**Kick-off: six-vessel tablet dissolution tester**

State medicines-control laboratories are renewing their dissolution testers by tender. They need a bench instrument that stirs six tablets in six warmed vessels, with a stirring head that rises under power. We plan 200 a year. The tender price we expect allows a works cost of about €2,200.

**Test conditions**
- Pharmacopoeia basket and paddle methods, at 20 to 200 rpm, within 4% of the set speed. All six stations run together.
- The laboratories keep their 1-litre glass: 185 mm high, neck 108 mm outside (ground within 0.3 mm), flange 134 mm wide and 3 mm thick.
- Stirrers run 25 mm above the vessel bottom and within 2 mm of the vessel's axis.
- The medium goes from 20 to 37 °C within 45 minutes and then holds within 0.5 °C.
- Analysts watch every tablet from the front and draw samples by hand while stirring.

**Handling**
- The head completes its travel in 20 seconds and stays put if the mains fails.
- If it meets a hand or a flask on the way down, it stops at 150 N or less.
- Each vessel comes out with the stirrers still fitted. Anything moved by hand for this takes no more than 50 N.
- Any heating liquid drains through a hose without moving the instrument.

**Place and supply**
- Bench space 1,050 mm wide and 600 mm deep, with 1,200 mm of free height, including anything that opens.
- Dry mass up to 65 kg, for two people to carry.
- 230 V, 50 Hz, 1,300 W. Electrical safety to IEC 61010-1.
- Daily use in warm vapour, with splashes of 0.1 M hydrochloric acid. Parts in the medium are rinsed after each run.

Processes and suppliers are open. Please return a layout, the sizing behind it and a verdict on each point above.

**Design reasoning**

## What the brief fixes

The glass sets the scale. A 134 mm flange needs a pitch above that; 145 mm leaves 11 mm between flanges. The vessel hangs 182 mm below its deck, and this decides how the head must open.

Seeing every tablet calls for clear walls, so I choose one clear water bath over six heating jackets. The bath holds up to about 22 litres and the vessels 6. Heating them takes 28 kg × 4,186 × 17 K / 1,100 W = 1,810 s, or 30 minutes before losses. That leaves 200 W of the supply for everything else.

## Main choices

| Question | Chosen | Rejected, and why |
|---|---|---|
| Vessel layout | one row, 940 mm wide | two rows of three: another 145 mm makes the depth 607 mm, over 600, and hides the rear tablets |
| Access to vessels | 205 mm lift, then a 60° tilt | lift only: needs at least 134 mm more stroke, and rods that much longer would stand through the lowered head |
| Stirring | one stepper and a common belt | six motors and drivers: independent stations that nobody asked for, against the cost aim |
| Lift | trapezoidal screw | belt or rack: needs a brake to hold when the mains fails |
| Bath | routed acrylic sheet, cemented | formed tank: needs a mould for 200 a year |

## Raising the head

Head and carriage weigh 240 N. A Tr16 × 4 screw has a lead angle of atan(4 / 14π) = 5.2°. With a friction coefficient of 0.15 the friction angle is 8.5°, so it holds by itself. Lifting takes 240 N × 7 mm × tan 14° = 0.42 N m. The gear motor gives 1.6 N m, and a current limit holds it to 1.3 N m, three times the need. At 13 mm/s the travel takes 16 s.

The carriage runs on two 25 mm hardened rods in four ball bushes, 80 mm apart in height. The head's 30 N m puts at most 30 / 0.08 / 2 = 190 N on each bush, against 980 N rated.

The carriage only rests on the nut. Four springs carry 160 N of the weight, so 80 N from below separates the two. A switch stops the descent about 1 mm later, near 105 N. At the shaft row the head tips first, at (30 − 21) N m / 0.25 m = 36 N, and a second switch stops it.

A column wall 488 mm high in front would leave a finger 8 mm under the lowered head cover. It ends at 455 mm, which leaves 41 mm there and 27 mm under the yoke.

The mains switch is at the rear, so a latching stop button stands in the front panel, left of the displays. It opens the coil line of three relays in the case, which cut the 24 V to the lift and the stirring driver. Once it is released, nothing moves until a key is pressed.

## Opening it by hand

The hinge is 250 mm behind the shafts. The head's weight gives 30 N m shut and 23 N m open; a 400 N gas spring gives 21 and 30. It therefore stays at either end, and the handle, 286 mm from the hinge, needs about 9 / 0.286 = 31 N. A latch frees the head only in the last 16 mm of the rise, so paddles can't swing into the glass. Fully open, the paddles are at least 690 mm above the bench; a lifted vessel's rim reaches 465 mm.

With some shafts pushed up and others left down, a 70° tilt would sweep about 640 mm of depth. The stop screws therefore end it at 60°: the paddles swing 192 mm forward of the shaft row and the raised shafts 390 mm behind it, 582 mm in all.

## Six spindles in step

A 16:48 belt drives spindle 2, and one 1,790 mm toothed belt joins six equal pulleys, so all stations run at one speed. At an allowance of 0.1 N m per spindle the motor needs 6 × 0.1 / 3 = 0.2 N m. It holds 1.2 N m at standstill, and I count on 0.4 N m at its 600 rpm.

Each hollow spindle turns in two sealed stainless bearings, preloaded by a wave spring. The outer spacer is 0.5 mm shorter than the inner one, so the preload passes through the balls. An acetal collet grips the 9.5 mm shaft from below and an O-ring stops a loosened stirrer from dropping.

The spindle plate is 8 mm aluminium. It weighs about 4.5 kg with its pockets; steel would weigh 13 kg, all of it on the lift.

## Keeping glass and shaft in line

A 107.7 mm neck can sit 0.65 mm off centre in its 109 mm hole. Deck screws add 0.2 mm, the head's side play at its hinge 0.1, the bath's pins 0.05 and the shaft's fit about 0.03: 1.03 mm. At the end stations, acrylic warming by 17 K adds 362.5 × 0.00007 × 17 = 0.43 mm, which makes 1.46 mm before machining errors. The three pins are set once, with 2 mm of travel each way, and bring the bath back to the same place after cleaning.

## Warm water, kept from the mains

Water leaves low at the left, passes a 12 L/min pump and a flow heater in the rear case, and returns high at the right. At full flow it gains 1,100 / (0.2 × 4,186) = 1.3 K per pass. A probe stops the heater when it is dry, and a 55 °C cut-out backs it up. A wall separates the right-hand ports from the mains parts. A tee and ball valve drain the circuit at the rear.

With 170 mm of water and the deck off, the 8 mm wall sees 0.8 MPa at its foot.

## Pieces and processes at 200 a year

No piece justifies a press die or an injection mould; the key film is formed hot over a plate with domes.

| Pieces | Material | Process and what it asks |
|---|---|---|
| Base pan; case, column, sleeve, head cover | DC01 steel, 2 and 1 mm | laser, brake, powder; bend radius equals thickness |
| Rear panel, hatch, end covers | 5052 aluminium, 1 mm | laser, powder; flat |
| Lift plates, cheeks, yoke, spindle plate | 6061-T6 | milled; dowels locate the main joints |
| Bath and deck | acrylic, 8 mm | routed, polished, cemented; deck screwed |
| Spindles | 303 stainless | turned |
| Stirrers | 316 stainless | turned shafts, laser-cut blades, welded |
| Tilt latch, collar | S355 | laser, zinc |
| Key film | polycarbonate, 0.25 mm | embossed, trimmed |

Bought, among others: rods, bearings, bushes, screw and nut, chain, belts, pulleys, motors, gas spring, pump, heater, 24 V supply and driver.

## Cables and hoses

Mains stays in the case. One 7 mm harness climbs the column in a hanging loop and enters the head beside the hinge, carrying 24 V, 5 V and signals; two thin leads from the nut switch pass beside it. Hoses are braided silicone, 12 mm bore, with drain slots in the pan near their joints.

## Assembly and service

The lift is built aside and bolted to the pan, followed by pump, heater and electrics. The welded case drops over them. The head is hung at 76°, where the gas spring stands at its free length, then pushed down and fitted with its stop screws. Then come the bath, its hoses and the covers. End covers reach the port clips; a rear hatch reaches the nut and upper switch.

## Check against the brief

| Target | Verdict |
|---|---|
| 20–200 rpm, within 4% | drive sized for 200 rpm; accuracy to be tested |
| Given glass | met: 109 mm holes; other necks may not fit |
| 25 mm height | drawn at 25 mm, set by hand for each shaft; a gauge has to be chosen, and the height checked after repeated lifts |
| Within 2 mm of axis | 1.46 mm at the end stations, from clearances and warming; to be tested |
| 37 °C in 45 min, within 0.5 °C | 30 min without losses, if the medium kept up with the bath; its lag behind 3 mm of glass has to be worked out, then tested |
| View, hand sampling | met: clear front; 105 mm from rim to head, 70 mm under the spindle noses, 54 mm below the hanging handle |
| Travel in 20 s, holds without mains | 16 s: met; the screw locks above a friction coefficient of 0.09, to be tested when greased |
| Stop within 150 N | about 105 N estimated as the switch opens; the springs add 27 N per mm, so the motor may run on 1.7 mm at most; to be tested |
| Vessels out, 50 N | vessels clear; 31 N calculated, friction and damping to be tested |
| Draining | partly missed: about 2 litres stay below the suction port; the bath floor needs its own outlet, valve and hose, which must be undone to lift the bath off; their way through the pan has to be worked out |
| 1,050 × 600 × 1,200 mm | met: with all stirrers at working depth 944 × 462, about 545 deep as paddles swing out, 950 high open. Shafts pushed up reach 1,076 high; with others left down, the swing takes 582 in depth |
| 65 kg | 56 kg estimated; to be weighed |
| 230 V, 1,300 W | met by rating: 1,100 W heater + 150 W supply = 1,250 W, which leaves 50 W for the supply's losses |
| IEC 61010-1 | to be tested |
| Vapour and acid | sealed bearings, 316 stirrers that come out for rinsing; acid attacks the acetal collets and bare aluminium spindle housings, which need PVDF and a coating; to be tested |
| €2,200 | not shown: pieces, purchases and assembly must be costed before release; served by the single stirring motor, cemented bath and absence of dies |

Dangers I don't accept:
- If the nut switch fails, the screw can add 280 N to the 240 N weight. A second nut switch must cut the down relay by itself, and the lift must refuse to descend once the two disagree. Its place and its leads past the hinge have to be worked out.
- The head passes the column's sides at 7 mm and its front at 8 mm, where only the contact stop protects a finger. These gaps must be closed to fingertips; how, and to what size, has to be worked out.

Still open:
- Vessels have no lids, so long tests lose water. Lids, slotted to come off past the shafts, have to be drawn.

The model that follows doesn't have the second nut switch, the closed finger gaps, the floor outlet, the acid-proof collets and housings or the lids yet. All five hold up its release.

design.py (build123d, millimetres) builds the pieces and their assembly, and ends with product, the parts list, where each made piece names the folder of its shop programs. Its other words: bodies: what moves as one, the first standing still; joins: how the copies of a body hold; joints: a tree, each at 0 in the pose drawn; stops: copies that meet at the end of a range; loops: pins that close a linkage; couples: gears, screws, belts and cables; followers: pushed along until they touch; springs: their two ends; cables: drawn only; order: each copy with the way it comes from, and how far; show: about six seconds of the product at work; carries: the load of its use; yearly: how many are made in a year; spec: the ratings, loads, sizes and flows of such a product; drives: what moves each axis; tools: tool points with their payload. Part 1 of 6:

FILE: design.py
"""Six-vessel tablet dissolution tester with an electric head lift. X runs along the vessel row, Y rearward from the shafts, Z up."""

import math

from build123d import *


def grid(xs, ys):
    return [(x, y) for x in xs for y in ys]


def around(centre, radius, count, start=0):
    return [(centre[0] + radius * math.cos(a), centre[1] + radius * math.sin(a)) for a in (math.radians(start + 360 * k / count) for k in range(count))]


def shifted(points, by):
    return [(x + by[0], y + by[1]) for x, y in points]


SIDES = (-1, 1)
COARSE = {2: 0.4, 3: 0.5, 4: 0.7, 5: 0.8, 6: 1, 8: 1.25, 10: 1.5}  # ISO 261 pitches
CLEAR = {2: 2.4, 3: 3.4, 4: 4.5, 5: 5.5, 6: 6.6, 8: 9}  # ISO 273 clearance holes
SINK = {5: 11.2, 6: 13.5, 8: 18}  # countersinks for ISO 10642 heads
CLINCH = {4: (5.4, 7.9), 5: (6.4, 8.7)}  # clinch nuts: hole, body
STANDOFF_HOLE = 4.2  # for M3 clinch standoffs
LEAD_IN = 0.5
BUSH_GRIP, PIN_GRIP = 0.04, 0.03  # interference of pressed bushes and pins
DOWEL_D, DOWEL_L, DOWEL_PILOT = 4, 20, 3.8  # ISO 2338 dowels locate every joint between the base and the spindles
DOWEL_TIGHT, DOWEL_SLIP = DOWEL_D - PIN_GRIP, DOWEL_D + PIN_GRIP
SKIN_T, FRAME_T, BRACKET_T = 1, 2, 3  # sheet gauges; each is bent at a radius of its thickness
SEAM = 0.2  # gap at a folded corner
HAND_BREAK = 0.3  # cut edges that a hand meets are broken so far, by chamfer mill or brush; on sheet they are drawn square

# Stations
PITCH = 145
STATIONS = [(k - 2.5) * PITCH for k in range(6)]
PADDLE_STATIONS, BASKET_STATIONS = (0, 2, 3, 5), (1, 4)
STROKE, TILT = 205, 60  # at 70, shafts pushed up would swing out of the bench space

# Base
BASE_W, BASE_FRONT, BASE_H, BASE_Z = 912, -110, 30, 40
REAR = 290
BASE_TOP = BASE_Z + BASE_H
FEET = grid((-425, 425), (-78, 258))
FOOT_D, FOOT_RUBBER, FOOT_STEM, FOOT_H = 50, 4, 10, 65
BOSS_D, BOSS_H = 25, 16
RAIL_L, RAIL_W, RAIL_H, RAIL_WALL, RAIL_YS = 900, 30, 20, 1.5, (95, 170)

# Bath and vessels
BATH_W, BATH_D, BATH_T, PAD_T, DECK_TOP = 910, 200, 8, 5, 280
BATH_Z = BASE_TOP + PAD_T
WALL_Z = BATH_Z + BATH_T
WALL_H = DECK_TOP - BATH_T - WALL_Z
DECK_SCREW_XS, DECK_TAP = (-420, 0, 420), 10  # the deck comes off for cleaning
DECK_SCREWS = grid(DECK_SCREW_XS, [s * (BATH_D - BATH_T) / 2 for s in SIDES])
BATH_PINS = grid((STATIONS[0], 0, STATIONS[-1]), [60])  # set once to centre the vessels, they bring the bath back to the same place
BATH_PIN_D, BATH_PIN_H, BATH_PIN_FLANGE, BATH_PIN_FLANGE_T, BATH_PIN_M, BATH_PIN_STUB, BATH_PIN_THREAD = 10, 8, 18, 3, 6, 14, 11
BATH_PIN_SET, BATH_SOCKET, BATH_SLOT = 2, 4, 3  # travel each way in the pan; depth in the floor; the outer sockets let the warm acrylic grow
PIN_WASHER_D, PIN_WASHER_T = 17, 3  # DIN 7349, thick enough to bridge the wide hole
VESSEL_H, VESSEL_D, VESSEL_WALL, RIM_D, RIM_T = 185, 108, 3, 134, 3  # 1 litre pharmacopoeia vessel
DECK_HOLE = VESSEL_D + 1
CLAMP_Y = 77
CLAMPS = grid(STATIONS, (-CLAMP_Y, CLAMP_Y))
CLAMP_D, CLAMP_H, CLAMP_BOSS, CLAMP_FOOT, CLAMP_FLAT = 30, 9, 16, RIM_T - 0.8, 6
CLAMP_BORE, CLAMP_WELL, CLAMP_WELL_H = 4.5, 8, 8
RAMP_X, RAMP_RUN, RAMP_ANGLE, RAMP_D = 14, 4, 25, 10  # under both ends of the flat: the clamp climbs a rim up to 4 thick
RAMP_Z = CLAMP_FOOT + RAMP_RUN * math.tan(math.radians(RAMP_ANGLE))
CLAMP_PIN_D, CLAMP_PIN_L = 4, 12
CLAMP_WIRE, CLAMP_SPRING_D, CLAMP_COILS, CLAMP_SPRING_FREE = 1, 7, 3.5, 10.8  # 32 N: a pair holds three times an empty vessel's buoyancy
CLAMP_SPRING_L = CLAMP_PIN_L - (RIM_T + CLAMP_H - CLAMP_WELL_H)
PORT_X = 430
SUCTION, RETURN, PROBE = (-PORT_X, 100), (PORT_X, 248), (PORT_X, 200)  # x and z on the rear wall; the probe stays under water with all six vessels out
PORT_D, PORT_FLANGE, PORT_M, PORT_PITCH, PORT_BORE, PORT_HOLE = 28, 4, 16, 1.5, 9, 16.2
PORT_SHANK, PORT_THREAD, PORT_L, TAIL_D, TAIL_GROOVES, TAIL_GROOVE = 18, 11, 50, 13, (36, 42), (3, 12)  # tail for a 12 mm hose
GASKET_T, GASKET_SQUEEZE = 2, 0.3
GASKET_Y = BATH_D / 2 - BATH_T - GASKET_T
PORT_Y = GASKET_Y + GASKET_SQUEEZE
HOSE_BORE, HOSE_D, HOSE_GRIP = 12, 17, 20

# Rear case and column
CASE_W, CASE_FRONT, CASE_LIP = 900, 112, 15
CASE_H = DECK_TOP - BASE_TOP
CASE_TABS = ((-400, -215), (215, 400))
CASE_SCREWS = [(x, CASE_FRONT + 8.5) for x in (-380, -235, 235, 380)]
GROMMET_HOLE, GROMMET_BORE = 25, 20  # the tails pass freely as the bath is lifted off its pins
END_H, END_LIP_H, END_NUT_PITCH = CASE_H - SKIN_T, 174, 120
END_Z = BASE_TOP + END_H / 2
END_OPENING_Y, END_OPENING, END_COVER = 167, (96, 173), (106, 205)  # a hand reaches the ports' hose clips from the side
END_COVER_SCREWS = grid((-38, 38), (-95.5, 95.5))
SPLASH_X, SPLASH_NOTCH, SPLASH_WAY = 414, (22, 58), (180, PROBE[1])  # a wall between the right-hand ports and the mains parts
LEAD_HOLE, LEAD_BORE = 16, 10.5  # grommets for leads
PAN_DRAINS = grid((-432, 432), (133, 210)) + grid((-335, -128), [250])  # a slot under every hose joint
PANEL_BOTTOM = BASE_Z + 6
PANEL_TOP_SCREWS = [(x, DECK_TOP - 8.5) for x in (-290, 0, 290)]  # x and z
PANEL_END_SCREWS = grid((8.5 - CASE_W / 2, CASE_W / 2 - 8.5), (END_Z - END_NUT_PITCH / 2, END_Z + END_NUT_PITCH / 2))
PANEL_BASE_SCREWS = [(x, BASE_Z + BASE_H / 2) for x in (-290, 0, 290)]
VENTS = [(x + 12 * k, z) for x, z in ((-380, 215), (170, 245), (170, 150)) for k in range(10)]
VENT_W, VENT_L = 4, 36
INLET, INLET_CUT, INLET_SCREW_PITCH = (340, 200), (27.5, 47.5), 40  # IEC 60320 C14 with switch and fuse
INLET_SCREWS = [(INLET[0] + s * INLET_SCREW_PITCH / 2, INLET[1]) for s in SIDES]
COLUMN_W, COLUMN_D, COLUMN_Y, COLUMN_TOP = 270, 150, 195, 455
COLUMN_Z = DECK_TOP - 6
COLUMN_NOTCH, COLUMN_POST = 20, 5  # sides and rear end lower than the front, so that the lowered yoke, hinge and cover leave a finger 25 or more (ISO 13854)
HATCH_Z, HATCH_OPENING, HATCH_SIZE = 355, (200, 110), (228, 138)  # it opens the column to the upper switch, the lead nut and the gas spring's foot
HATCH_STUDS = grid((-107, 107), (-62, 62))
SLEEVE_W, SLEEVE_D, SLEEVE_H, SLEEVE_TAB_W, SLEEVE_TAB = 264, 144, 243, 150, 14

# Thrust ball bearing 51100
THRUST_BORE = 10  # bore of the shaft washer
THRUST_OD = 24  # outside diameter of the housing washer
THRUST_H = 9  # height
THRUST_HB = 11  # bore of the housing washer, clear of the shaft
THRUST_R = 0.3  # smallest corner radius of the washers
THRUST_BALL = 4.762  # ball diameter
THRUST_N = 10  # balls

# Lift gear motor
LIFT_MOTOR_D = 56  # gearbox diameter
LIFT_MOTOR_MOTOR = 52  # motor diameter
LIFT_MOTOR_GEAR = 50  # gearbox length, longer with each stage
LIFT_MOTOR_CAN = 92  # motor length behind it
LIFT_MOTOR_ENC = 0  # encoder's length behind the motor, without its plug; 0 without one
LIFT_MOTOR_SHAFT = 12  # shaft diameter
LIFT_MOTOR_FLAT = 11  # shaft thickness at the flat
LIFT_MOTOR_CUT = 25  # length of the flat
LIFT_MOTOR_E = 32  # shaft length from the front face
LIFT_MOTOR_BOSS = 32  # centring boss diameter
LIFT_MOTOR_BH = 4  # centring boss height
LIFT_MOTOR_PCD = 44  # bolt circle
LIFT_MOTOR_N = 4  # tapped holes
LIFT_MOTOR_MS = 5  # thread of the holes
LIFT_MOTOR_DEEP = 10  # depth of the holes

# Flanged ball bush
BUSH_SHAFT = 25  # shaft diameter (h6, hardened)
BUSH_D = 40  # outer diameter
BUSH_L = 59  # length
BUSH_SPAN = 0  # over the retaining ring grooves; 0 where there are none
BUSH_RING = 0  # groove width
BUSH_ROOT = 0  # groove diameter
BUSH_FLANGE = 62  # flange diameter; 0 where there is none
BUSH_FT = 8  # flange thickness
BUSH_PCD = 51  # flange holes' circle
BUSH_HOLE = 5.5  # flange hole
BUSH_HEAD = 9  # counterbore diameter
BUSH_SINK = 5.1  # counterbore depth
BUSH_OPEN = 0  # angle of the opening; 0 where the bush is closed

# Gas spring
STRUT_L = 285  # length extended, between the eyes' middles
STRUT_STROKE = 100  # stroke
STRUT_ROD = 8  # rod diameter
STRUT_TUBE = 18  # tube diameter
STRUT_BODY = 142  # tube length
STRUT_PIN = 8.1  # hole in the eye
STRUT_EYE = 16  # eye's outer diameter
STRUT_T = 10  # eye's thickness
STRUT_END = 20  # eye's middle to its shoulder

# Limit switch
LIMIT_HX = -8.6  # lever's hinge along x
LIMIT_HY = 7.6  # lever's hinge above the mounting holes
LIMIT_REACH = 16  # lever's length from its hinge
LIMIT_LIFT = 12.5  # lever's slope at rest
LIMIT_WIDE = 3.6  # lever width
LIMIT_ROLLER = 4.8  # roller diameter, 0 for a plain lever
LIMIT_RISE = 3.4  # roller's axis above the lever
LIMIT_L = 19.8  # case length
LIMIT_H = 10.2  # case height
LIMIT_T = 6.4  # case thickness
LIMIT_BELOW = 2.9  # mounting holes above the case's foot
LIMIT_PITCH = 9.5  # between the mounting holes
LIMIT_HOLE = 2.35  # mounting hole
LIMIT_PX = -2.5  # plunger from the middle, along x
LIMIT_PD = 2  # plunger diameter
LIMIT_TX = [-8, 0.8, 8]  # terminals along x
LIMIT_TERM_W = 3.2  # terminal width
LIMIT_TERM_L = 6.4  # terminal length
LIMIT_TERM_T = 0.5  # terminal thickness
LIMIT_EYE = 1.6  # hole in the terminal, 0 for none

# Stepper motor, NEMA 23
STEPPER_S = 56.4  # side of the square flange
STEPPER_L = 56  # body length behind the flange's face
STEPPER_P = 47.14  # pitch of the four screw holes
STEPPER_HOLE = 5.1  # screw hole: thread's diameter (NEMA 8 to 17, tapped) or through hole (23, 34)
STEPPER_DEEP = 5  # depth of the screw hole
STEPPER_PILOT = 38.1  # centring boss's diameter
STEPPER_PH = 1.6  # centring boss's height
STEPPER_D = 8  # shaft diameter
STEPPER_SL = 21  # shaft's length from the flange's face
STEPPER_FLAT = 7.5  # from the flat, or the keyway's floor, to the shaft's far side; equal to D if round
STEPPER_CUT = 8  # width of the flat or keyway
STEPPER_CL = 15  # length of the flat or keyway from the shaft's end
STEPPER_FRONT = 5  # front end cap's thickness
STEPPER_REAR = 14  # rear end cap's thickness
STEPPER_CH = 4  # chamfer of the four corners
STEPPER_HEAD = 4.8  # room cut in the corners for screw heads, radius; 0 if the holes are tapped
STEPPER_WIRE = 1.5  # lead's outer diameter

# Thermal cut-out
CUTOUT_CAP = 17  # cap's brim
CUTOUT_CAP_H = 4.5  # top of the cap's collar
CUTOUT_BODY = 15  # body diameter
CUTOUT_BODY_H = 11  # top of the body
CUTOUT_TOP = 20  # top of the tabs
CUTOUT_TAB = 6.3  # tab width
CUTOUT_TAB_T = 0.8  # tab thickness
CUTOUT_PITCH = 24  # between the screws
CUTOUT_HOLE = 3.4  # screw hole
CUTOUT_LONG = 32  # length over the bracket

# Drain valve, G1/4
COCK_D = 13.157  # thread, major diameter
COCK_PITCH = 1.337  # thread pitch
COCK_BORE = 8  # bore
COCK_L = 42  # length, end to end
COCK_THREAD = 9  # length of both threads
COCK_AF = 20  # both hexagons, across flats
COCK_BALL = 11.2  # ball diameter
COCK_STEM = 5  # stem diameter
COCK_H = 27  # from the pipe's axis to the handle's top
COCK_REACH = 24  # length of the T handle

# Drain spout for a 10 mm hose, G1/4
SPOUT_L = 8  # thread length
SPOUT_HEX = 17  # hexagon across flats
SPOUT_HEX_H = 6  # hexagon height
SPOUT_HOSE = 10  # hose bore
SPOUT_BARB = 11.2  # diameter over the barbs
SPOUT_BARB_L = 24  # length of the tail above the hexagon
SPOUT_N = 4  # barbs
SPOUT_BORE = 7.5  # waterway

# Earth ring terminal
TAG_HOLE = 4.3  # hole in the ring
TAG_B = 8  # ring's outer diameter
TAG_T = 0.75  # ring thickness
TAG_F = 7  # from the stud's axis to the sleeve
TAG_H = 10  # sleeve length
TAG_BARREL = 3.3  # barrel's outer diameter; its bore is BARREL - 2 T
TAG_BARRELL = 4.8  # barrel length
TAG_SLEEVE = 4.3  # sleeve diameter before crimping

# Shoulder screws, ISO 7379, that keep the lead nut from turning
NUT_SCREW_D = 6  # shoulder diameter, h8
NUT_SCREW_L = 16  # shoulder length, +0.25 / 0
NUT_SCREW_M = 5  # thread, major diameter
NUT_SCREW_PITCH = 0.8  # thread pitch
NUT_SCREW_B = 9.5  # thread length below the shoulder, neck included
NUT_SCREW_NECK = 3.86  # neck diameter between thread and shoulder
NUT_SCREW_NECKW = 2.4  # neck length, without thread
NUT_SCREW_RELIEF = 2  # grinding relief under the head, where the shoulder doesn't guide
NUT_SCREW_HEAD = 10  # head diameter
NUT_SCREW_K = 4.5  # head height
NUT_SCREW_HEX = 3  # hexagon socket, across flats
NUT_SCREW_SOCKET = 2.4  # socket depth

FOOT_PLATE_W, FOOT_PLATE_Y, FOOT_PLATE_T = 230, (132, 278), 20
FOOT_PLATE_TOP = BASE_TOP + FOOT_PLATE_T
FOOT_PLATE_SCREWS = grid((-100, 100), (144, 266))
FOOT_DOWELS, FOOT_DOWEL_OUT = grid((-100, 100), [195]), 4
FOOT_DOWEL_SLOT = (DOWEL_D + 2, DOWEL_D + 0.2)  # length and width: the left dowel places the lift, the right one only squares it, in a slot of the pan
FOOT_WINDOWS, FOOT_WINDOW = grid((-46, 46), [209]), (48, 110)
ROD_D, ROD_L, ROD_Y, ROD_SEAT, ROD_CAP = 25, 365, 230, 13, 4
RODS = [(s * 90, ROD_Y) for s in SIDES]
ROD_Z = FOOT_PLATE_TOP - ROD_SEAT
TIE_W, TIE_D, TIE_TONGUE, TIE_T = 216, 36, 44, 12
TIE_Z = ROD_Z + ROD_L - ROD_CAP
LEAD = (0, 168)  # axis of the Tr16 x 4 screw
LEAD_D, LEAD_PITCH, JOURNAL_D = 16, 4, 10  # the journals lie inside the thread's root, which is 11.5 at most (ISO 2904)
JOURNAL_BUSH_D, JOURNAL_BUSH_L, TOP_FLANGE, TOP_FLANGE_T = 16, 10, 22, 3  # ISO 2795 bushes
LEAD_END_GAP = 1.2  # under the top bush, so that the tie never clamps the screw onto its thrust bearing
THRUST_SEAT, THRUST_SEAT_D = 6, THRUST_OD + 1  # the bushes guide the screw, so the race has room to centre itself
SPROCKET_Z = FOOT_PLATE_TOP - THRUST_SEAT + THRUST_H
# The carriage only rests on the nut's flange, and springs bear 160 of its 240 N. Held up by 105 N, it lags the nut, whose rear screw then lets a switch stop the descent
NUT_FLANGE, NUT_FLANGE_T, NUT_D, NUT_L, NUT_PCD = 48, 10, 26, 20, 38
NUT_SCREWS, NUT_SPRINGS = around(LEAD, NUT_PCD / 2, 2, -90), around(LEAD, NUT_PCD / 2, 4, 45)
NUT_WIRE, NUT_SPRING_D, NUT_COILS, NUT_SPRING_FREE, NUT_SPRING_L, NUT_POCKET = 1, 8, 4.5, 16, 10, 8.5  # 40 N each
BUSH_SCREWS = [p for rod in RODS for p in around(rod, BUSH_PCD / 2, 4)]
SHELF_W, SHELF_D, SHELF_T, SHELF_ZS = 244, 62, 12, (336, 416)  # the two bush plates
SHELF_TONGUE, SHELF_FRONT = 56, 134
SHELF_SCREW_YS = (ROD_Y - 22, ROD_Y + 22)
UPRIGHT_T, UPRIGHT_Z, UPRIGHT_LEDGE, UPRIGHT_GROOVE = 10, 328, 2, 21
UPRIGHT_X = SHELF_W / 2 - UPRIGHT_LEDGE + UPRIGHT_T / 2
CARRIAGE_W, CARRIAGE_D, CARRIAGE_T, CARRIAGE_TOP = 260, 139, 10, 668
UPRIGHT_H = CARRIAGE_TOP - CARRIAGE_T - UPRIGHT_Z
BLOCK_SCREW_YS = (213, 234)
BLOCK_SCREWS = grid((-UPRIGHT_X, UPRIGHT_X), BLOCK_SCREW_YS)
BLOCK_DOWEL_YS, BLOCK_DOWEL_OUT = (223.5, 257), (DOWEL_L - CARRIAGE_T) / 2  # pressed through the carriage top, into the upright and the hinge block
BLOCK_DOWELS = grid((-UPRIGHT_X, UPRIGHT_X), BLOCK_DOWEL_YS)
SLEEVE_SCREW_XS, SLEEVE_SCREW_IN = (-55, 55), 8.5
SLEEVE_SCREWS = grid(SLEEVE_SCREW_XS, [COLUMN_Y + s * (SLEEVE_D / 2 - SLEEVE_SCREW_IN) for s in SIDES])
STOP_BOLT = (0, 222)
WEB_X, WEB_Z = (-25, 110), (BASE_TOP + 3, TIE_Z + TIE_T)
WEB_FOOT_SCREWS = [(x, BASE_TOP + FOOT_PLATE_T / 2) for x in (-15, 35, 80)]  # x and z
WEB_TIE_SCREWS = [(s * 12, TIE_Z + TIE_T / 2) for s in SIDES]
WEB_WINDOW = (25, 240, 70, 150)  # middle and size
LIMIT_PRESSED = 3  # slope of the lever at the hard stop: 0.55 past the switching point, 0.25 short of the lever's own stop
LIMIT_STAND = LIMIT_HY + LIMIT_REACH * math.sin(math.radians(LIMIT_PRESSED)) + LIMIT_RISE * math.cos(math.radians(LIMIT_PRESSED)) + LIMIT_ROLLER / 2
LIMIT_ZS = (SHELF_ZS[0] - STROKE - LIMIT_STAND, SHELF_ZS[0] + SHELF_T + LIMIT_STAND)
LIMIT_SCREWS = grid((-LIMIT_PITCH / 2, LIMIT_PITCH / 2), LIMIT_ZS)
LIMIT_SLOT, STRIP_SIZE = 4, (18, 10)  # each switch is set in slots, and clamped by a tapped strip
NUT_FLOAT = NUT_SCREW_L - SHELF_T
NUT_SWITCH = (-7, NUT_SCREWS[1][1], SHELF_ZS[0] + NUT_SCREW_L + NUT_SCREW_K + LIMIT_STAND)  # its roller stands on the rear screw's head
NUT_BRACKET_Y, NUT_BRACKET_W, NUT_BRACKET_H, NUT_BRACKET_FOOT = NUT_SWITCH[1] + LIMIT_T + FRAME_T, 24, 30, 16  # NUT_BRACKET_Y: its rear face
NUT_BRACKET_SCREWS = [(NUT_SWITCH[0] + s * 6, NUT_BRACKET_Y + 10) for s in SIDES]
UPRIGHT_CLIP_ZS = (440, 600)  # on the right upright's front edge, for the nut switch's leads
HARNESS_D, RISER_X, LOOP_X, CLIP_REACH = 7, 98, 48, 12
CLIP_SCREWS = [(RISER_X - CLIP_REACH, 180), (RISER_X - CLIP_REACH, 385), (LOOP_X + CLIP_REACH, 385)]
HARNESS_SLOT = (38, 186, 42, 20)  # middle and size, in the carriage top
TOP_CLIP, YOKE_CLIP = (-2 - CLIP_REACH, 218), (130, HARNESS_SLOT[1] - CLIP_REACH)
REAR_CLIPS = [(s * 82, BASE_TOP + FOOT_PLATE_T / 2) for s in SIDES]  # x and z: they keep the heater's mains cores from under the carriage
FRONT_CLIPS, FRONT_CLIP_REACH = [(x, BASE_TOP + FOOT_PLATE_T / 2) for x in (10, 58)], 8  # the pump's 24 V lead passes on the other side of the lift

# Tilt latch: a fixed pin in its slot keeps a bar on the carriage hooked over a collar on the right levelling bolt; the slot widens for the last 16 mm of the rise, and the bar leans clear
LATCH_Z, CAM_Z = SHELF_ZS[0] + SHELF_T / 2, TIE_Z + TIE_T / 2  # its pivot and the fixed pin, both beside the lead screw
LATCH_T, LATCH_WASHER, LATCH_EDGES, LATCH_HEEL = 3, 1.6, (-11, 16), 10
LATCH_SHANK, LATCH_TIP, LATCH_NOSE_H = (-7.5, 3.5), -14, 6
LATCH_X = SHELF_TONGUE / 2 + LATCH_WASHER
LATCH_MID = LATCH_X + LATCH_T / 2
LATCH_PIN, LATCH_M, LATCH_THREAD, LATCH_TAP, LATCH_PIN_L, CAM_PIN_L = 6, 5, 7, 8.5, 5, 12
LATCH_OPEN, CAM_PLAY, CAM_DWELL, CAM_RAMP, CAM_END = 1.3, 0.3, 4, 12, 1.5
CAM_JOG = (CAM_Z - LATCH_Z) * math.sin(math.radians(LATCH_OPEN)) - CAM_PLAY / 2
# The bolt's head always rests on the carriage top, so levelling leaves the gap as it is; the head switch opens after half of it.
BOLT_HEAD, THIN_NUT_H, LATCH_COLLAR_D, LATCH_GAP = 5.3, 4, 26, 2.4  # ISO 4017 and ISO 4035, M8
LATCH_COLLAR_Z = CARRIAGE_TOP + BOLT_HEAD
LATCH_WAY = (157, 190, 12)  # from y, to y and width: it runs into the harness slot

# Lift chain, ISO 606 04C
CHAIN_PITCH, CHAIN_LINKS, CHAIN_ROLLER, CHAIN_INNER, CHAIN_OUTER, CHAIN_H = 6.35, 70, 3.3, 3.1, 6.4, 6
SPROCKET_TEETH, SPROCKET_HUB, SPROCKET_L, SPROCKET_T, JOURNAL_FLAT = 16, 24, 15, 2.8, 4
SPROCKET_R = CHAIN_PITCH / 2 / math.sin(math.pi / SPROCKET_TEETH)
CHAIN_RUN = (CHAIN_LINKS - SPROCKET_TEETH) // 2  # pitches between the sprockets
LIFT_MOTOR = (CHAIN_RUN * CHAIN_PITCH, LEAD[1])
LIFT_MOTOR_Z = 124
LIFT_BRACKET = dict(width=64, span=58, height=LIFT_MOTOR_Z - BASE_TOP, foot=22)
BRACKET_SLOT, BRACKET_SLOT_PITCH, BRACKET_SLOT_IN = 6, 36, 7

# Toothed belts, HTD 5M
BELT_PITCH, BELT_W, BELT_BACK, BELT_LAND, BELT_TOOTH = 5, 9, 1.17, 0.57, 1.9
PULLEY_HUB, PULLEY_FLANGE, PULLEY_FACE = 7, 1, 11
PULLEY_L = PULLEY_HUB + 2 * PULLEY_FLANGE + PULLEY_FACE
PULLEY_MID = PULLEY_HUB + PULLEY_FLANGE + PULLEY_FACE / 2
MOTOR_TEETH, WHEEL_TEETH, MOTOR_BELT = 16, 48, 450
SPINDLE_TEETH, TENSIONER_TEETH, SPINDLE_BELT = 30, 20, 1790  # six teeth in mesh at least
IDLER_D, IDLER_L = 28, 13
IDLERS = [(x + PITCH / 2, 5.5) for x in STATIONS[:-1]]
TENSIONER_X = STATIONS[0]  # the belt turns a right angle round it, so its slots take up 21 mm

# Hinge and gas spring
HINGE_Y, HINGE_Z, PIVOT_D, PIVOT_M = 250, 680, 12, 10
BLOCK_W, BLOCK_H, BLOCK_FRONT = 29.8, 2 * (HINGE_Z - CARRIAGE_TOP), 207
PIVOT_BUSH_D, PIVOT_FLANGE, PIVOT_FLANGE_T = 16, 22, 2
PIVOT_L, PIVOT_THREAD = 16, 16  # ISO 7379; its head stands 3.5 clear of the cheek, and the bushes' flanges locate the head
PIVOT_WASHER_D, PIVOT_WASHER_T, PIVOT_SEAT_D, PIVOT_SEAT = 18, 1.6, 18.5, 2  # a hardened washer, sunk in the block, bears the shoulder
STOP_PIN_D, STOP_PIN_M, STOP_PIN_L, STOP_PIN_OUT, STOP_PIN_REACH = 7, 10, 20, 5, 33  # dog point screws
SERVICE_TILT = 76  # with them backed out the head opens so far, and the gas spring stands at its free length to be fitted or changed
# The head weighs 30 N m shut and 23 N m open; the leaning 400 N spring gives 21 and 30, so the head stays at either end; its oil slows the swing both ways.
STRUT_X, STRUT_Y, STRUT_TOP, STRUT_FOOT_Y, STRUT_BOTTOM = -45, 194, 634, 142, 442
STRUT_SHUT = math.hypot(STRUT_Y - STRUT_FOOT_Y, STRUT_TOP - STRUT_BOTTOM)
STRUT_WAY = (0, (STRUT_Y - STRUT_FOOT_Y) / STRUT_SHUT, (STRUT_TOP - STRUT_BOTTOM) / STRUT_SHUT)
STRUT_SLOT = (STRUT_X, 184, 42, 50)  # middle and size, in the carriage top
CLEVIS_D, CLEVIS_SLOT, CLEVIS_EAR, CLEVIS_THROAT, CLEVIS_PIN, CLEVIS_M, CLEVIS_STUB, CLEVIS_THREAD = 22, 10.6, 9, 11, 8, 8, 23, 14
REST_BOLTS = grid((-95, LATCH_MID), [146])

# Head
HEAD_W, HEAD_FRONT, HEAD_REAR, HEAD_Z, HEAD_TOP, HEAD_LEAN = 940, -55, 272, 593, 702, 5
PLATE_Z, PLATE_T = 595, 8
PLATE_TOP = PLATE_Z + PLATE_T
PLATE_W, PLATE_Y = HEAD_W - 2 * SKIN_T, (HEAD_FRONT + 2, HEAD_REAR - SKIN_T)
POCKETS, POCKET_DEPTH, POCKET_R = {(290, 66): [(-310, 224), (310, 224), (310, 68)], (154, 66): [(-242, 68)]}, 5, 10  # by size; they lighten the plate
RECESS_W, RECESS_Y, RECESS_R = 284, 112, 6
RECESS_SCREWS = [(s * 100, RECESS_Y - 9.5) for s in SIDES]
COVER_SIDE_YS, COVER_REAR_XS = (10, 220), (-420, -200, 200, 420)  # screws into the plate's edges
SHAFT_HOLE = 16  # with a grommet round each shaft
HEAD_VENTS = [(s * (250 + 12 * k), 650) for s in SIDES for k in range(10)]  # x and z in the rear wall, behind the driver and the buzzer
CHEEK_T, CHEEK_Y, CHEEK_H, CHEEK_SCREW_YS = 10, (72, 268), 96, (102, 180, 256)
CHEEK_X = (RECESS_W + CHEEK_T) / 2
CHEEK_SCREWS = grid((-CHEEK_X, CHEEK_X), CHEEK_SCREW_YS)
CHEEK_DOWEL_YS, CHEEK_DOWEL_OUT = (141, 218), DOWEL_L - PLATE_T
CHEEK_DOWELS = grid((-CHEEK_X, CHEEK_X), CHEEK_DOWEL_YS)
CHEEK_WAYS = ((HARNESS_SLOT[1], 679, 18), (87, 622, 16))  # y, z and size of the cable holes
YOKE_Y, YOKE_T, YOKE_SCREW_YS = (130, 204), 12, (138, 167, 196)
YOKE_Z = PLATE_TOP + CHEEK_H - YOKE_T
HEAD_SWITCH, SWITCH_PLATE, SWITCH_SLOT = (50, CARRIAGE_TOP + LIMIT_STAND), (40, 22), 2  # x and z behind the yoke: the carriage top presses it while the head is shut
SWITCH_SCREWS = [(HEAD_SWITCH[0] + s * 15, YOKE_Z + YOKE_T / 2) for s in SIDES]
HEAD_LIMIT_SCREWS = [(HEAD_SWITCH[0] + s * LIMIT_PITCH / 2, HEAD_SWITCH[1]) for s in SIDES]
STOP_PIN_DROP = BLOCK_H / 2 + STOP_PIN_D / 2
STOP_PIN = (HINGE_Y - STOP_PIN_REACH * math.cos(math.radians(TILT)) + STOP_PIN_DROP * math.sin(math.radians(TILT)),
            HINGE_Z - STOP_PIN_REACH * math.sin(math.radians(TILT)) - STOP_PIN_DROP * math.cos(math.radians(TILT)))
HANDLE_W, HANDLE_D, HANDLE_DROP, HANDLE_R, HANDLE_Y, HANDLE_TIP, HANDLE_PIN = 108, 8, 38, 14, -36, 4.5, 3
POST_D, POST_H, POST_SLOT, POST_ROOT, POST_PIVOT = 16, 17, 8.4, 4, 11
HANDLE_STOP, POST_POCKET_R = 48, 3  # a lip in each fork stops the handle 31 clear of the cover
POST_LIP = HANDLE_D / 2 / math.cos(math.radians(HANDLE_STOP))
POST_M, POST_STUB, POST_THREAD = 6, 16, 11  # a nut holds the post, so that its fork can be lined up
HANDLE_POSTS = [(s * HANDLE_W / 2, HANDLE_Y) for s in SIDES]

# Panel: x, and the distance up the leaning face
OVERLAY_W, OVERLAY_H, OVERLAY_V, OVERLAY_R, OVERLAY_T = 890, 85, 54.5, 5, 0.254  # a finger works a key through this film with 6 N
WINDOW_W, WINDOW_H, WINDOW_PITCH = 44, 22, 75
WINDOWS = [(86 + k * WINDOW_PITCH, 67) for k in range(3)]
LAMPS = [(x - 20, 39) for x, _ in WINDOWS]
KEY_D, KEY_RIM, KEY_RISE, KEY_PITCH, KEY_ROW = 13, 0.7, 1.3, 19.3, 36
KEYS = [(x + 15, KEY_ROW) for x, _ in WINDOWS] + grid([299 + k * KEY_PITCH for k in range(4)] + [394], [KEY_ROW + k * KEY_PITCH for k in range(3)])
KEY_HOLE, KEY_SWITCH_H, LAMP_D = 9, 11, 3
STOP_BUTTON, STOP_HOLE, STOP_M, STOP_PITCH, STOP_DEPTH, STOP_NUT_H = (26, OVERLAY_V), 16.2, 16, 1, 28, 3  # between an idler's pillar and a spindle housing
DISPLAY, DISPLAY_SIZE, DISPLAY_DEPTH, BOARD_T = (232, 56), (364, 72), 10, 1.6
DISPLAY_SCREWS = grid((56, 199.5, 281, 375), (25, 87))
PANE, PANE_SIZE, PANE_T, PANE_HOLE = (161, 56.5), (206, 53), 1, 5  # it seals the windows and lamp holes from inside
DISPLAY_H = DISPLAY_DEPTH - SKIN_T - PANE_T - 0.2
LCD_W, LCD_H, LCD_T, LCD_PINS, LCD_PIN_PITCH, LCD_PIN_Y = 50, 28, 2.8, 12, 2.54, 15.3

BEARING = (17, 22.8, 35, 10)  # 6003-2RS: bore, inner ring, outside, width
BEARING_SPAN, WAVE_H = 44, 1.4
HOUSING_SPIGOT, HOUSING_D, HOUSING_FLANGE, HOUSING_FLANGE_T, HOUSING_H, HOUSING_PCD = 42, 42, 60, 5, 62, 51
HOUSING_LIP, HOUSING_MOUTH, HOUSING_RELIEF = 2, 23, 30
HOUSING_GROOVE = (37, 1.6)  # for a DIN 472 ring 35 x 1.5
HOUSING_SCREWS = [p for x in STATIONS for p in around((x, 0), HOUSING_PCD / 2, 3, 30)]
BEARING_Z = PLATE_Z + HOUSING_LIP
BEARING_STACK = BEARING_SPAN + BEARING[3]
SPACER_BORE, SPACER_D, OUTER_SPACER_BORE, OUTER_SPACER_D = 17.2, 21, 31, 34.8
OUTER_SPACER_GAP = 0.5  # more than the bearings' end play, so that the upper outer ring never lands on the spacer
NOSE_D, COLLAR_H, SPINDLE_L, SPINDLE_STUB, SPINDLE_M, SPINDLE_PITCH = 22, 7, 101, 14, 16, 1
SPINDLE_RELIEF = (14.5, 2)
SPINDLE_GROOVE = (16.2, 1.1)  # for a DIN 471 ring 17 x 1
SPINDLE_GUIDE, SPINDLE_GUIDE_L, SPINDLE_BORE = 9.53, 32, 10
DRAG_RING, DRAG_GROOVE, DRAG_Z = (9, 1.5), (12, 2), SPINDLE_L - 7  # an O-ring, squeezed 17%, keeps a loosened stirrer from falling
COLLET_D, COLLET_TIP, COLLET_ANGLE, COLLET_L, COLLET_FOOT, COLLET_SLIT, COLLET_BORE = 12.6, 10.6, 20, 14, 1, 1, 9.45  # the cone is too steep to lock itself
COLLET_CONE = (COLLET_D - COLLET_TIP) / 2 / math.tan(math.radians(COLLET_ANGLE))
NOSE_L, NOSE_GAP, NOSE_THREAD = 31, 1, 15
NOSE_Z = BEARING_Z - COLLAR_H - NOSE_GAP - NOSE_L
COLLET_Z = BEARING_Z - COLLAR_H - SPINDLE_STUB + COLLET_CONE - COLLET_L
PULLEY_Z = PLATE_Z + HOUSING_H + 1
UPPER_PULLEY_Z = PULLEY_Z + PULLEY_L
IDLER_Z = PULLEY_Z + PULLEY_MID - IDLER_L / 2
PILLAR_D, PILLAR_AF, PILLAR_FLAT, PILLAR_M, PILLAR_THREAD = 15, 13, 10, 6, 14
SLIDE_SIZE, SLIDE_T, SLIDE_SCREW_X, SLIDE_SLOT = (68, 34), 8, 24, 20
DRIVEN, SENSED = 1, 2  # the stations that carry the large pulley and the speed disc
DISC_D, DISC_T, DISC_HUB, DISC_HUB_L, DISC_HOLES, DISC_HOLE, DISC_PCD = 55, 1.5, 28, 14, 20, 3.5, 47
SENSOR, SENSOR_POST = (STATIONS[SENSED], 36), 80
SENSOR_SLOT = UPPER_PULLEY_Z + DISC_HUB_L - PLATE_TOP - SENSOR_POST
STEPPER_Z = UPPER_PULLEY_Z - BRACKET_T - 1.5
STEPPER_BRACKET = dict(width=64, span=76, height=STEPPER_Z + BRACKET_T - PLATE_TOP, foot=22)
DRIVER, DRIVER_SIZE, DRIVER_HOLES = (-370, 150), (118, 76, 33), 112
DRIVER_SCREWS = [(DRIVER[0] + s * DRIVER_HOLES / 2, DRIVER[1]) for s in SIDES]

# Stirrers, to the pharmacopoeia's sizes
SHAFT_D, SHAFT_L, STIRRER_GAP = 9.5, 445, 25
STIRRER_Z = DECK_TOP + RIM_T - VESSEL_H + VESSEL_WALL + STIRRER_GAP + STROKE
BLADE_TOP, BLADE_BOTTOM, BLADE_H, BLADE_T, BLADE_R, BLADE_CORNER = 76, 42, 19, 4, 41.5, 1.2
BASKET_H, BASKET_D, BASKET_BORE, CLOTH_D, CLOTH_T, RING_H, RING_SEAT = 37, 25.4, 20.2, 22.2, 0.3, 4.5, 2.5
DRIVE_DISC_D, DRIVE_DISC_H, DRIVE_CHAMFER, DRIVE_SPIGOT, DRIVE_SPIGOT_H, VENT_D, VENT_R = 24.8, 5.1, 1, 20.1, 2, 2, 7.4
BASKET_SHAFT_L = SHAFT_L - BASKET_H + DRIVE_SPIGOT_H
TANG_T, TANG_W, TANG_R, TANG_ANGLE, TANG_FLATS, TANG_KNEE = 0.3, 5, 1.6, 30, (0.4, 1.4), 1.1
TANG_BEND, TANG_TAB = 1.2, 4.5  # each tang is welded on top of the disc and stands clear of its rim, so that it can spring
TANG_L = RING_H - TANG_KNEE + DRIVE_DISC_H - TANG_BEND

PUMP, PUMP_FOOT_Z, PUMP_BARB = (-356, 176), BASE_TOP + 8, 24  # middle of the pump head
PUMP_SCREWS = shifted(grid((26, 70), (-32, 32)), PUMP)
HEATER, HEATER_L, HEATER_D, HEATER_FEET = (-218, 262), 150, 44, 110
HEATER_SCREWS = [(HEATER[0] + s * HEATER_FEET / 2, HEATER[1]) for s in SIDES]
WATER_Z = SUCTION[1]
GUARD_W, GUARD_Y, GUARD_H, GUARD_NOTCH, GUARD_WAY = HEATER_L + 5, (234, 288), 115, 15, (276, 162)
GUARD_SCREWS = [(x, GUARD_Y[0] - 8.5) for x, _ in HEATER_SCREWS]
TEE, TEE_D, TEE_RUN, TEE_BRANCH, TEE_SOCKET, LINK_L = (PUMP[0], HEATER[1]), 19, 11, 14, 24, 45  # between pump and heater; it drains both, and the bath
TEE_M, TEE_PITCH, TEE_NECK, TEE_AF, TEE_HEX, TEE_NUT_H = 20, 1.5, 7, 24, 5, 3  # its socket lies in a bulkhead neck, so the lug is outside the wet joint
LUG_Y, LUG_SIZE, DRAIN_WINDOW, DRAIN_WINDOW_Z = TEE[1] + TEE_SOCKET - TEE_NECK, (36, 48), (30, 46), 109
COCK_IN, SPOUT_RING = 7.5, (14.2, 18, 1.5)  # the valve has a turn to spare, to be set upright; a copper ring seals the spout
COCK_Y = TEE[1] + TEE_SOCKET + COCK_L / 2 - COCK_IN
SPOUT_Y = COCK_Y + COCK_L / 2 + SPOUT_RING[2]
SPOUT_TIP = SPOUT_Y + SPOUT_HEX_H + SPOUT_BARB_L
HOSE_CLAMP = (0, HEATER[1] - 17)
EARTH_STUD, PANEL_STUD, HOOD_STUD = (262, 228), (385, 235), (350, 208)  # M4 clinch studs
EARTH_NUT_H, EARTH_WASHER_T = 3.2, 0.8
CHASSIS_X, CHASSIS_Y, CHASSIS_H, CHASSIS_FOOT = (226, 412), 134, 196, 20  # CHASSIS_Y: its rear face
CHASSIS_SCREWS = [(x, CHASSIS_Y + 11) for x in (245, 393)]
SUPPLY, SUPPLY_SIZE, SUPPLY_HOLES = (326, 214), (159, 97, 30), (117, 77)
SUPPLY_SCREWS = shifted(grid((-SUPPLY_HOLES[0] / 2, SUPPLY_HOLES[0] / 2), (-SUPPLY_HOLES[1] / 2, SUPPLY_HOLES[1] / 2)), SUPPLY)
RELAY, RELAY_HOLES = (382, 122), 47.6
RELAY_SCREWS = [(RELAY[0], RELAY[1] + s * RELAY_HOLES / 2) for s in SIDES]
BOARD_SIZE, BOARD_HOLES, BOARD_POST = (116, 76), grid((-53, 53), (-33, 33)), 8
POWER_BOARD, CONTROL_BOARD = (290, 122), (290, 150)
POWER_SCREWS, CONTROL_SCREWS = shifted(BOARD_HOLES, POWER_BOARD), shifted(BOARD_HOLES, CONTROL_BOARD)
# sockets: place of the middle of the pin row on the board, ways, pitch; the lift's has an idle middle way, so that its plug and the supply's can't be swapped
POWER_SOCKETS = {"supply": ((28, 31), 2, 3.96), "lift": ((8, 31), 3, 3.96), "probe": ((-16, 31), 4, 2.5), "heater": ((-36, 31), 2, 2.5),
                 "harness": ((32, -31), 10, 2.5), "upper": ((8, -31), 2, 2.5), "lower": ((-8, -31), 2, 2.5), "pump": ((-24, -31), 2, 2.5)}
CONTROL_SOCKETS = {"harness": ((-32, 31), 10, 2.5), "driver": ((-32, -31), 6, 2.5), "speed": ((-10, -31), 3, 2.5), "tilt": ((-10, 31), 2, 2.5), "nut": ((10, 31), 2, 2.5), "stop": ((4, -31), 2, 2.5)}
CONTROL_RIBBON, DISPLAY_RIBBON, RIBBON_WAYS = (30, -30), (88, -29), 20
SOCKET_H, WIRE, LEAD_WIRE = 10, 2.5, 3
RIBBON_X, RIBBON_CLIP_YS, RIBBON_DROP = CONTROL_BOARD[0] + CONTROL_RIBBON[0], (-10, 170), 1.8  # it runs under the cover's top, clear of the belts

# Frames that pieces share
UP, DOWN, LEFT, RIGHT, FORE, AFT = (0, 0, 1), (0, 0, -1), (-1, 0, 0), (1, 0, 0), (0, -1, 0), (0, 1, 0)
LOW, HIGH = (Align.CENTER, Align.CENTER, Align.MIN), (Align.CENTER, Align.CENTER, Align.MAX)
LEAN = math.radians(HEAD_LEAN)
PANEL_NORMAL = (0, -math.cos(LEAN), math.sin(LEAN))
PANEL = Plane((0, HEAD_FRONT, HEAD_Z), RIGHT, PANEL_NORMAL)  # the head's leaning face


def at(x, y, z, axis=UP, turn=0):
    """A place whose z points along axis, turned about it."""
    return Plane((x, y, z), AFT if abs(axis[0]) > 0.5 else RIGHT, axis).location * Rot(0, 0, turn)


# ---------------------------------------------------------------- features

def rectangle(x0, x1, y0, y1, z=0):
    return Pos((x0 + x1) / 2, (y0 + y1) / 2, z) * Face.make_rect(x1 - x0, y1 - y0)


def block(x0, x1, y0, y1, z0, z1, mode=Mode.ADD):
    with Locations(((x0 + x1) / 2, (y0 + y1) / 2, (z0 + z1) / 2)):
        Box(abs(x1 - x0), abs(y1 - y0), abs(z1 - z0), mode=mode)


def turned(*profile):
    """The half section (radius, z) of a round piece."""
    with BuildSketch(Plane.XZ) as section:
        Polygon(*profile, align=None)
    return section.sketch


def sleeve(bore, d, z0, z1, edge=0.0):
    """The half section of a plain ring or pin, its outer edges broken."""
    r = d / 2
    outside = [(r - edge, z0), (r, z0 + edge), (r, z1 - edge), (r - edge, z1)] if edge else [(r, z0), (r, z1)]
    return turned((bore / 2, z0), *outside, (bore / 2, z1))


def on_top(points, z):
    return [at(x, y, z) for x, y in points]


def below(points, z):
    return [at(x, y, z, DOWN) for x, y in points]


def drill(places, d, depth):
    """Holes that run from each place along its -z."""
    with Locations(*places):
        Cylinder(d / 2, depth, align=HIGH, mode=Mode.SUBTRACT)


def pilot_depth(m, depth):
    return depth + 3 * COARSE[m]


def tap_blind(places, m, depth):
    drill(places, m, depth)
    drill(places, m - COARSE[m], pilot_depth(m, depth))


def dowel_hole(places, length):
    """A blind slip fit, reamed 1 deeper than the dowel goes."""
    drill(places, DOWEL_SLIP, length + 1)
    drill(places, DOWEL_PILOT, length + 1.5)
    with Locations(*[place * Pos(0, 0, -length - 1.5) for place in places]):
        Cone(0, DOWEL_PILOT / 2, 0.3 * DOWEL_PILOT, align=HIGH, mode=Mode.SUBTRACT)


def countersink(places, m, depth):
    with Locations(*places):
        Cone(0, SINK[m] / 2, SINK[m] / 2, align=HIGH, mode=Mode.SUBTRACT)
    drill(places, CLEAR[m], depth)


def seat(places, d, depth):
    """A fitting bore with its lead-in."""
    drill(places, d, depth)
    with Locations(*places):
        Cone(d / 2, d / 2 + LEAD_IN, LEAD_IN, align=HIGH, mode=Mode.SUBTRACT)


def flange(start, end, out, fold, t, leg, angle=90, radius=None, wider=0.0):
    """A bend and its leg on the sheet's edge from start to end, which lies on the face that it folds toward. wider: the leg runs on past both ends of the bend."""
    start, end, out, fold, r, a = Vector(start), Vector(end), Vector(out), Vector(fold), radius or t, math.radians(angle)
    ray = lambda turn: out * math.sin(turn) - fold * math.cos(turn)
    centre, along, way = start + fold * r, (end - start).normalized(), (out * math.cos(a) + fold * math.sin(a)) * leg
    inner, outer = ([centre + ray(turn) * size for turn in (0, a / 2, a)] for size in (r, r + t))
    bend = Face(Wire([Edge.make_three_point_arc(*inner), Edge.make_line(inner[2], outer[2]), Edge.make_three_point_arc(*outer[::-1]), Edge.make_line(outer[0], inner[0])]))
    flat = Face(Wire.make_polygon([p - along * wider for p in (inner[2], outer[2], outer[2] + way, inner[2] + way)]))
    return [Solid.extrude(bend, end - start), Solid.extrude(flat, end - start + along * 2 * wider)]


# ---------------------------------------------------------------- belt runs

def pitch_radius(teeth):
    return teeth * BELT_PITCH / (2 * math.pi)


def belt_run(wheels):
    """For wheels (x, y, radius; negative on the belt's back), passed anticlockwise: each one's heading in, angle of wrap, and the straight after it."""
    spans = []
    for (x0, y0, r0), (x1, y1, r1) in zip(wheels, wheels[1:] + wheels[:1]):
        reach = math.hypot(x1 - x0, y1 - y0)
        spans.append((math.atan2(y1 - y0, x1 - x0) - math.asin((r1 - r0) / reach), math.sqrt(reach ** 2 - (r1 - r0) ** 2)))
    return [(spans[k - 1][0], math.copysign(1, r) * (spans[k][0] - spans[k - 1][0]) % math.tau, spans[k][1]) for k, (_, _, r) in enumerate(wheels)]


def belt_length(wheels):
    return sum(abs(w[2]) * wrap + straight for w, (_, wrap, straight) in zip(wheels, belt_run(wheels)))

def belt_point(wheels, s, out):
    """The point s along the pitch line and so far toward the belt's back."""
    s %= belt_length(wheels)
    for (x, y, r), (heading, wrap, straight) in zip(wheels, belt_run(wheels)):
        arc = abs(r) * wrap
        if s <= arc + straight + 1e-9:
            a, run = heading + min(s, arc) / r, max(s - arc, 0)
            return x + (r + out) * math.sin(a) + run * math.cos(a), y - (r + out) * math.cos(a) + run * math.sin(a)
        s -= arc + straight


def groove_angle(wheels, k, near):
    """The direction, closest to near, of a groove of wheel k that is in step with the belt's teeth."""
    run = belt_run(wheels)
    before = sum(abs(w[2]) * wrap + straight for w, (_, wrap, straight) in zip(wheels[:k], run))
    angle, step = math.degrees(run[k][0] + (-before % BELT_PITCH) / wheels[k][2]) - 90, math.degrees(BELT_PITCH / wheels[k][2])
    return angle + step * round((near - angle) / step)


def taut(wheels_at, length, low, high):
    """Where the movable wheel stands when a belt of that length is taut."""
    while high - low > 1e-9:
        low, high = ((low + high) / 2, high) if belt_length(wheels_at((low + high) / 2)) < length else (low, (low + high) / 2)
    return low


def spindle_wheels(y):
    row = [w for x, idler in zip(STATIONS, IDLERS + [None]) for w in [(x, 0, pitch_radius(SPINDLE_TEETH))] + ([(*idler, -IDLER_D / 2 - BELT_BACK)] if idler else [])]
    return row + [(TENSIONER_X, y, pitch_radius(TENSIONER_TEETH))]


def motor_wheels(y):
    return [(STATIONS[DRIVEN], 0, pitch_radius(WHEEL_TEETH)), (STATIONS[DRIVEN], y, pitch_radius(MOTOR_TEETH))]


TENSIONER = (TENSIONER_X, taut(spindle_wheels, SPINDLE_BELT, 45, 120))
STEPPER = (STATIONS[DRIVEN], taut(motor_wheels, MOTOR_BELT, 80, 200))
SPINDLE_WHEELS, MOTOR_WHEELS = spindle_wheels(TENSIONER[1]), motor_wheels(STEPPER[1])
SLIDE_SCREWS = [(TENSIONER_X + s * SLIDE_SCREW_X, round(TENSIONER[1])) for s in SIDES]


def bracket_slots(span, foot, **_):
    return grid((-BRACKET_SLOT_PITCH / 2, BRACKET_SLOT_PITCH / 2), [s * (span / 2 + foot - BRACKET_SLOT_IN) for s in SIDES])


LIFT_BRACKET_SCREWS = shifted(bracket_slots(**LIFT_BRACKET), LIFT_MOTOR)
STEPPER_BRACKET_SCREWS = shifted([(y, x) for x, y in bracket_slots(**STEPPER_BRACKET)], (STEPPER[0], round(STEPPER[1])))
LIFT_MOTOR_SCREWS = around((0, 0), LIFT_MOTOR_PCD / 2, 4, 45)
STEPPER_SCREWS = grid(*[(-STEPPER_P / 2, STEPPER_P / 2)] * 2)
PLATE_TAPS = {3: CONTROL_SCREWS + DRIVER_SCREWS, 4: HOUSING_SCREWS + RECESS_SCREWS + [SENSOR], 5: STEPPER_BRACKET_SCREWS + SLIDE_SCREWS}


# ---------------------------------------------------------------- base, case and column

def make_base_pan():
    """Its top face is z = 0."""
    t = FRAME_T
    x, y0, y1, leg = BASE_W / 2 - 2 * t, BASE_FRONT + 2 * t, REAR - 2 * t, BASE_H - 2 * t
    with BuildPart() as pan:
        extrude(rectangle(-x, x, y0, y1), amount=-t)
        for y, out in ((y0, FORE), (y1, AFT)):
            add(flange((-x, y, -t), (x, y, -t), out, DOWN, t, leg, wider=2 * t))
        for s in SIDES:
            add(flange((s * x, y0, -t), (s * x, y1, -t), (s, 0, 0), DOWN, t, leg, wider=t - SEAM))
        for m, points in {4: CASE_SCREWS + CHASSIS_SCREWS, 5: HEATER_SCREWS, 6: FOOT_PLATE_SCREWS}.items():
            drill(on_top(points, 0), CLEAR[m], t)
        for m, points in {4: PUMP_SCREWS + GUARD_SCREWS, 5: LIFT_BRACKET_SCREWS}.items():
            drill(on_top(points, 0), CLINCH[m][0], t)
        drill(on_top([EARTH_STUD], 0), 4, t)
        drill(on_top(RODS, 0), 18, t)  # room for the rod screws' heads
        drill(on_top(FOOT_DOWELS[:1], 0), DOWEL_SLIP, t)
        drill(on_top(BATH_PINS, 0), BATH_PIN_M + 2 * BATH_PIN_SET, t)
        with BuildSketch():
            with Locations(*PAN_DRAINS):
                SlotOverall(VENT_L, VENT_W, rotation=90)
            with Locations(FOOT_DOWELS[1]):
                SlotOverall(*FOOT_DOWEL_SLOT)
        extrude(amount=-t, mode=Mode.SUBTRACT)
        drill([at(x, REAR, z - BASE_TOP, AFT) for x, z in PANEL_BASE_SCREWS], CLINCH[4][0], t)
    return pan.part


def make_base_rail():
    with BuildPart() as rail:
        with BuildSketch(Plane.YZ):
            RectangleRounded(RAIL_W, RAIL_H, 2 * RAIL_WALL)
            RectangleRounded(RAIL_W - 2 * RAIL_WALL, RAIL_H - 2 * RAIL_WALL, RAIL_WALL, mode=Mode.SUBTRACT)
        extrude(amount=RAIL_L / 2, both=True)
    return rail.part


def make_foot_boss():
    with BuildPart() as boss:
        revolve(sleeve(FOOT_STEM, BOSS_D, 0, BOSS_H, LEAD_IN), Axis.Z)
    return boss.part


def make_drain_lug():
    """It stands on y = 0; a nut holds the tee's neck in it."""
    with BuildPart() as lug:
        with BuildSketch() as outline:
            Rectangle(*LUG_SIZE, align=(Align.CENTER, Align.MIN))
            fillet(outline.vertices().group_by(Axis.Y)[-1], 6)
        extrude(amount=FRAME_T)
        drill([at(0, WATER_Z - BASE_TOP, FRAME_T)], TEE_M + 0.5, FRAME_T)
    return lug.part


def make_case_hood():
    """Top, front and rear lip in one; the top face is z = 0."""
    t = SKIN_T
    x, y0, y1 = CASE_W / 2, CASE_FRONT + 2 * t, REAR - 2 * t
    with BuildPart() as hood:
        extrude(rectangle(-x, x, y0, y1), amount=-t)
        add(flange((-x, y0, -t), (x, y0, -t), FORE, DOWN, t, CASE_H - 4 * t))
        add(flange((-x, y1, -t), (x, y1, -t), AFT, DOWN, t, CASE_LIP - 2 * t))
        for x0, x1 in CASE_TABS:
            add(flange((x0, CASE_FRONT + t, 2 * t - CASE_H), (x1, CASE_FRONT + t, 2 * t - CASE_H), DOWN, AFT, t, CASE_LIP - 2 * t))
        with BuildSketch():
            with Locations((0, COLUMN_Y)):
                RectangleRounded(COLUMN_W + SEAM / 2, COLUMN_D + SEAM / 2, 2 * t)
        extrude(amount=-t, mode=Mode.SUBTRACT)
        drill([at(x, CASE_FRONT, z - DECK_TOP, FORE) for x, z in (SUCTION, RETURN, PROBE)], GROMMET_HOLE, t)
        drill([at(x, REAR, z - DECK_TOP, AFT) for x, z in PANEL_TOP_SCREWS], CLINCH[4][0], t)
        drill(on_top(CASE_SCREWS, t - CASE_H), CLINCH[4][0], t)
        drill(on_top([HOOD_STUD], 0), 4, t)
    return hood.part


def make_case_end():
    """Its outer face is x = 0; it serves both ends, turned over."""
    t = SKIN_T
    y1 = REAR - 2 * t
    with BuildPart() as end:
        with BuildSketch(Plane.YZ) as wall:
            with Locations(((CASE_FRONT + t + y1) / 2, 0)):
                Rectangle(y1 - CASE_FRONT - t, END_H)
            fillet(wall.vertices().group_by(Axis.X)[0], 1.5 * t)
            with Locations((END_OPENING_Y, 0)):
                RectangleRounded(*END_OPENING, 10, mode=Mode.SUBTRACT)
        extrude(amount=-t)
        drill([at(0, END_OPENING_Y + y, z, RIGHT) for y, z in END_COVER_SCREWS], CLINCH[4][0], t)
        add(flange((-t, y1, -END_LIP_H / 2), (-t, y1, END_LIP_H / 2), AFT, LEFT, t, CASE_LIP - 2 * t))
        drill([at(x - CASE_W / 2, REAR, z - END_Z, AFT) for x, z in PANEL_END_SCREWS if x > 0], CLINCH[4][0], t)
    return end.part


def make_end_cover():
    with BuildPart() as cover:
        with BuildSketch():
            RectangleRounded(*END_COVER, 4)
        extrude(amount=SKIN_T)
        drill(on_top(END_COVER_SCREWS, SKIN_T), CLEAR[4], SKIN_T)
    return cover.part


def make_splash_wall():
    """Drawn in y and the height above the bench; the return hose passes its notch unbroken."""
    t, (width, height) = SKIN_T, SPLASH_NOTCH
    y0, y1 = CASE_FRONT + t, REAR - 2 * t
    with BuildPart() as wall:
        with BuildSketch() as outline:
            with Locations(((y0 + y1) / 2, END_Z)):
                Rectangle(y1 - y0, END_H)
            fillet(outline.vertices().group_by(Axis.X)[0], 1.5 * t)
            with Locations((HEATER[1], BASE_TOP)):
                SlotOverall(2 * height, width, rotation=90, mode=Mode.SUBTRACT)
        extrude(amount=t)
        drill([at(*SPLASH_WAY, t)], LEAD_HOLE, t)
    return wall.part


def make_heater_guard():
    """A hood over the heater's mains tabs, with the hose joints outside it; it stands on z = 0, and the rear panel shuts it."""
    t, (y0, y1) = SKIN_T, GUARD_Y
    x, y, z0, z1, leg = GUARD_W / 2 - 2 * t, y0 + t, 2 * t, GUARD_H - 2 * t, y1 - y0 - 2 * t
    with BuildPart() as guard:
        block(-x, x, y0, y, z0, z1)
        add(flange((-x, y, z1), (x, y, z1), UP, AFT, t, leg, wider=2 * t))
        add(flange((-x, y0, z0), (x, y0, z0), DOWN, FORE, t, CASE_LIP - t))
        for s in SIDES:
            add(flange((s * x, y, z0), (s * x, y, z1), (s, 0, 0), AFT, t, leg, wider=t - SEAM))
        with BuildSketch(Plane.YZ):
            with Locations((HEATER[1], 0)):
                SlotCenterToCenter(2 * (WATER_Z - BASE_TOP), GUARD_NOTCH, rotation=90)
        extrude(amount=GUARD_W, both=True, mode=Mode.SUBTRACT)
        drill([at(GUARD_W / 2, GUARD_WAY[0], GUARD_WAY[1] - BASE_TOP, RIGHT)], LEAD_HOLE, t)
        drill(on_top(shifted(GUARD_SCREWS, (-HEATER[0], 0)), t), CLEAR[4], t)
    return guard.part
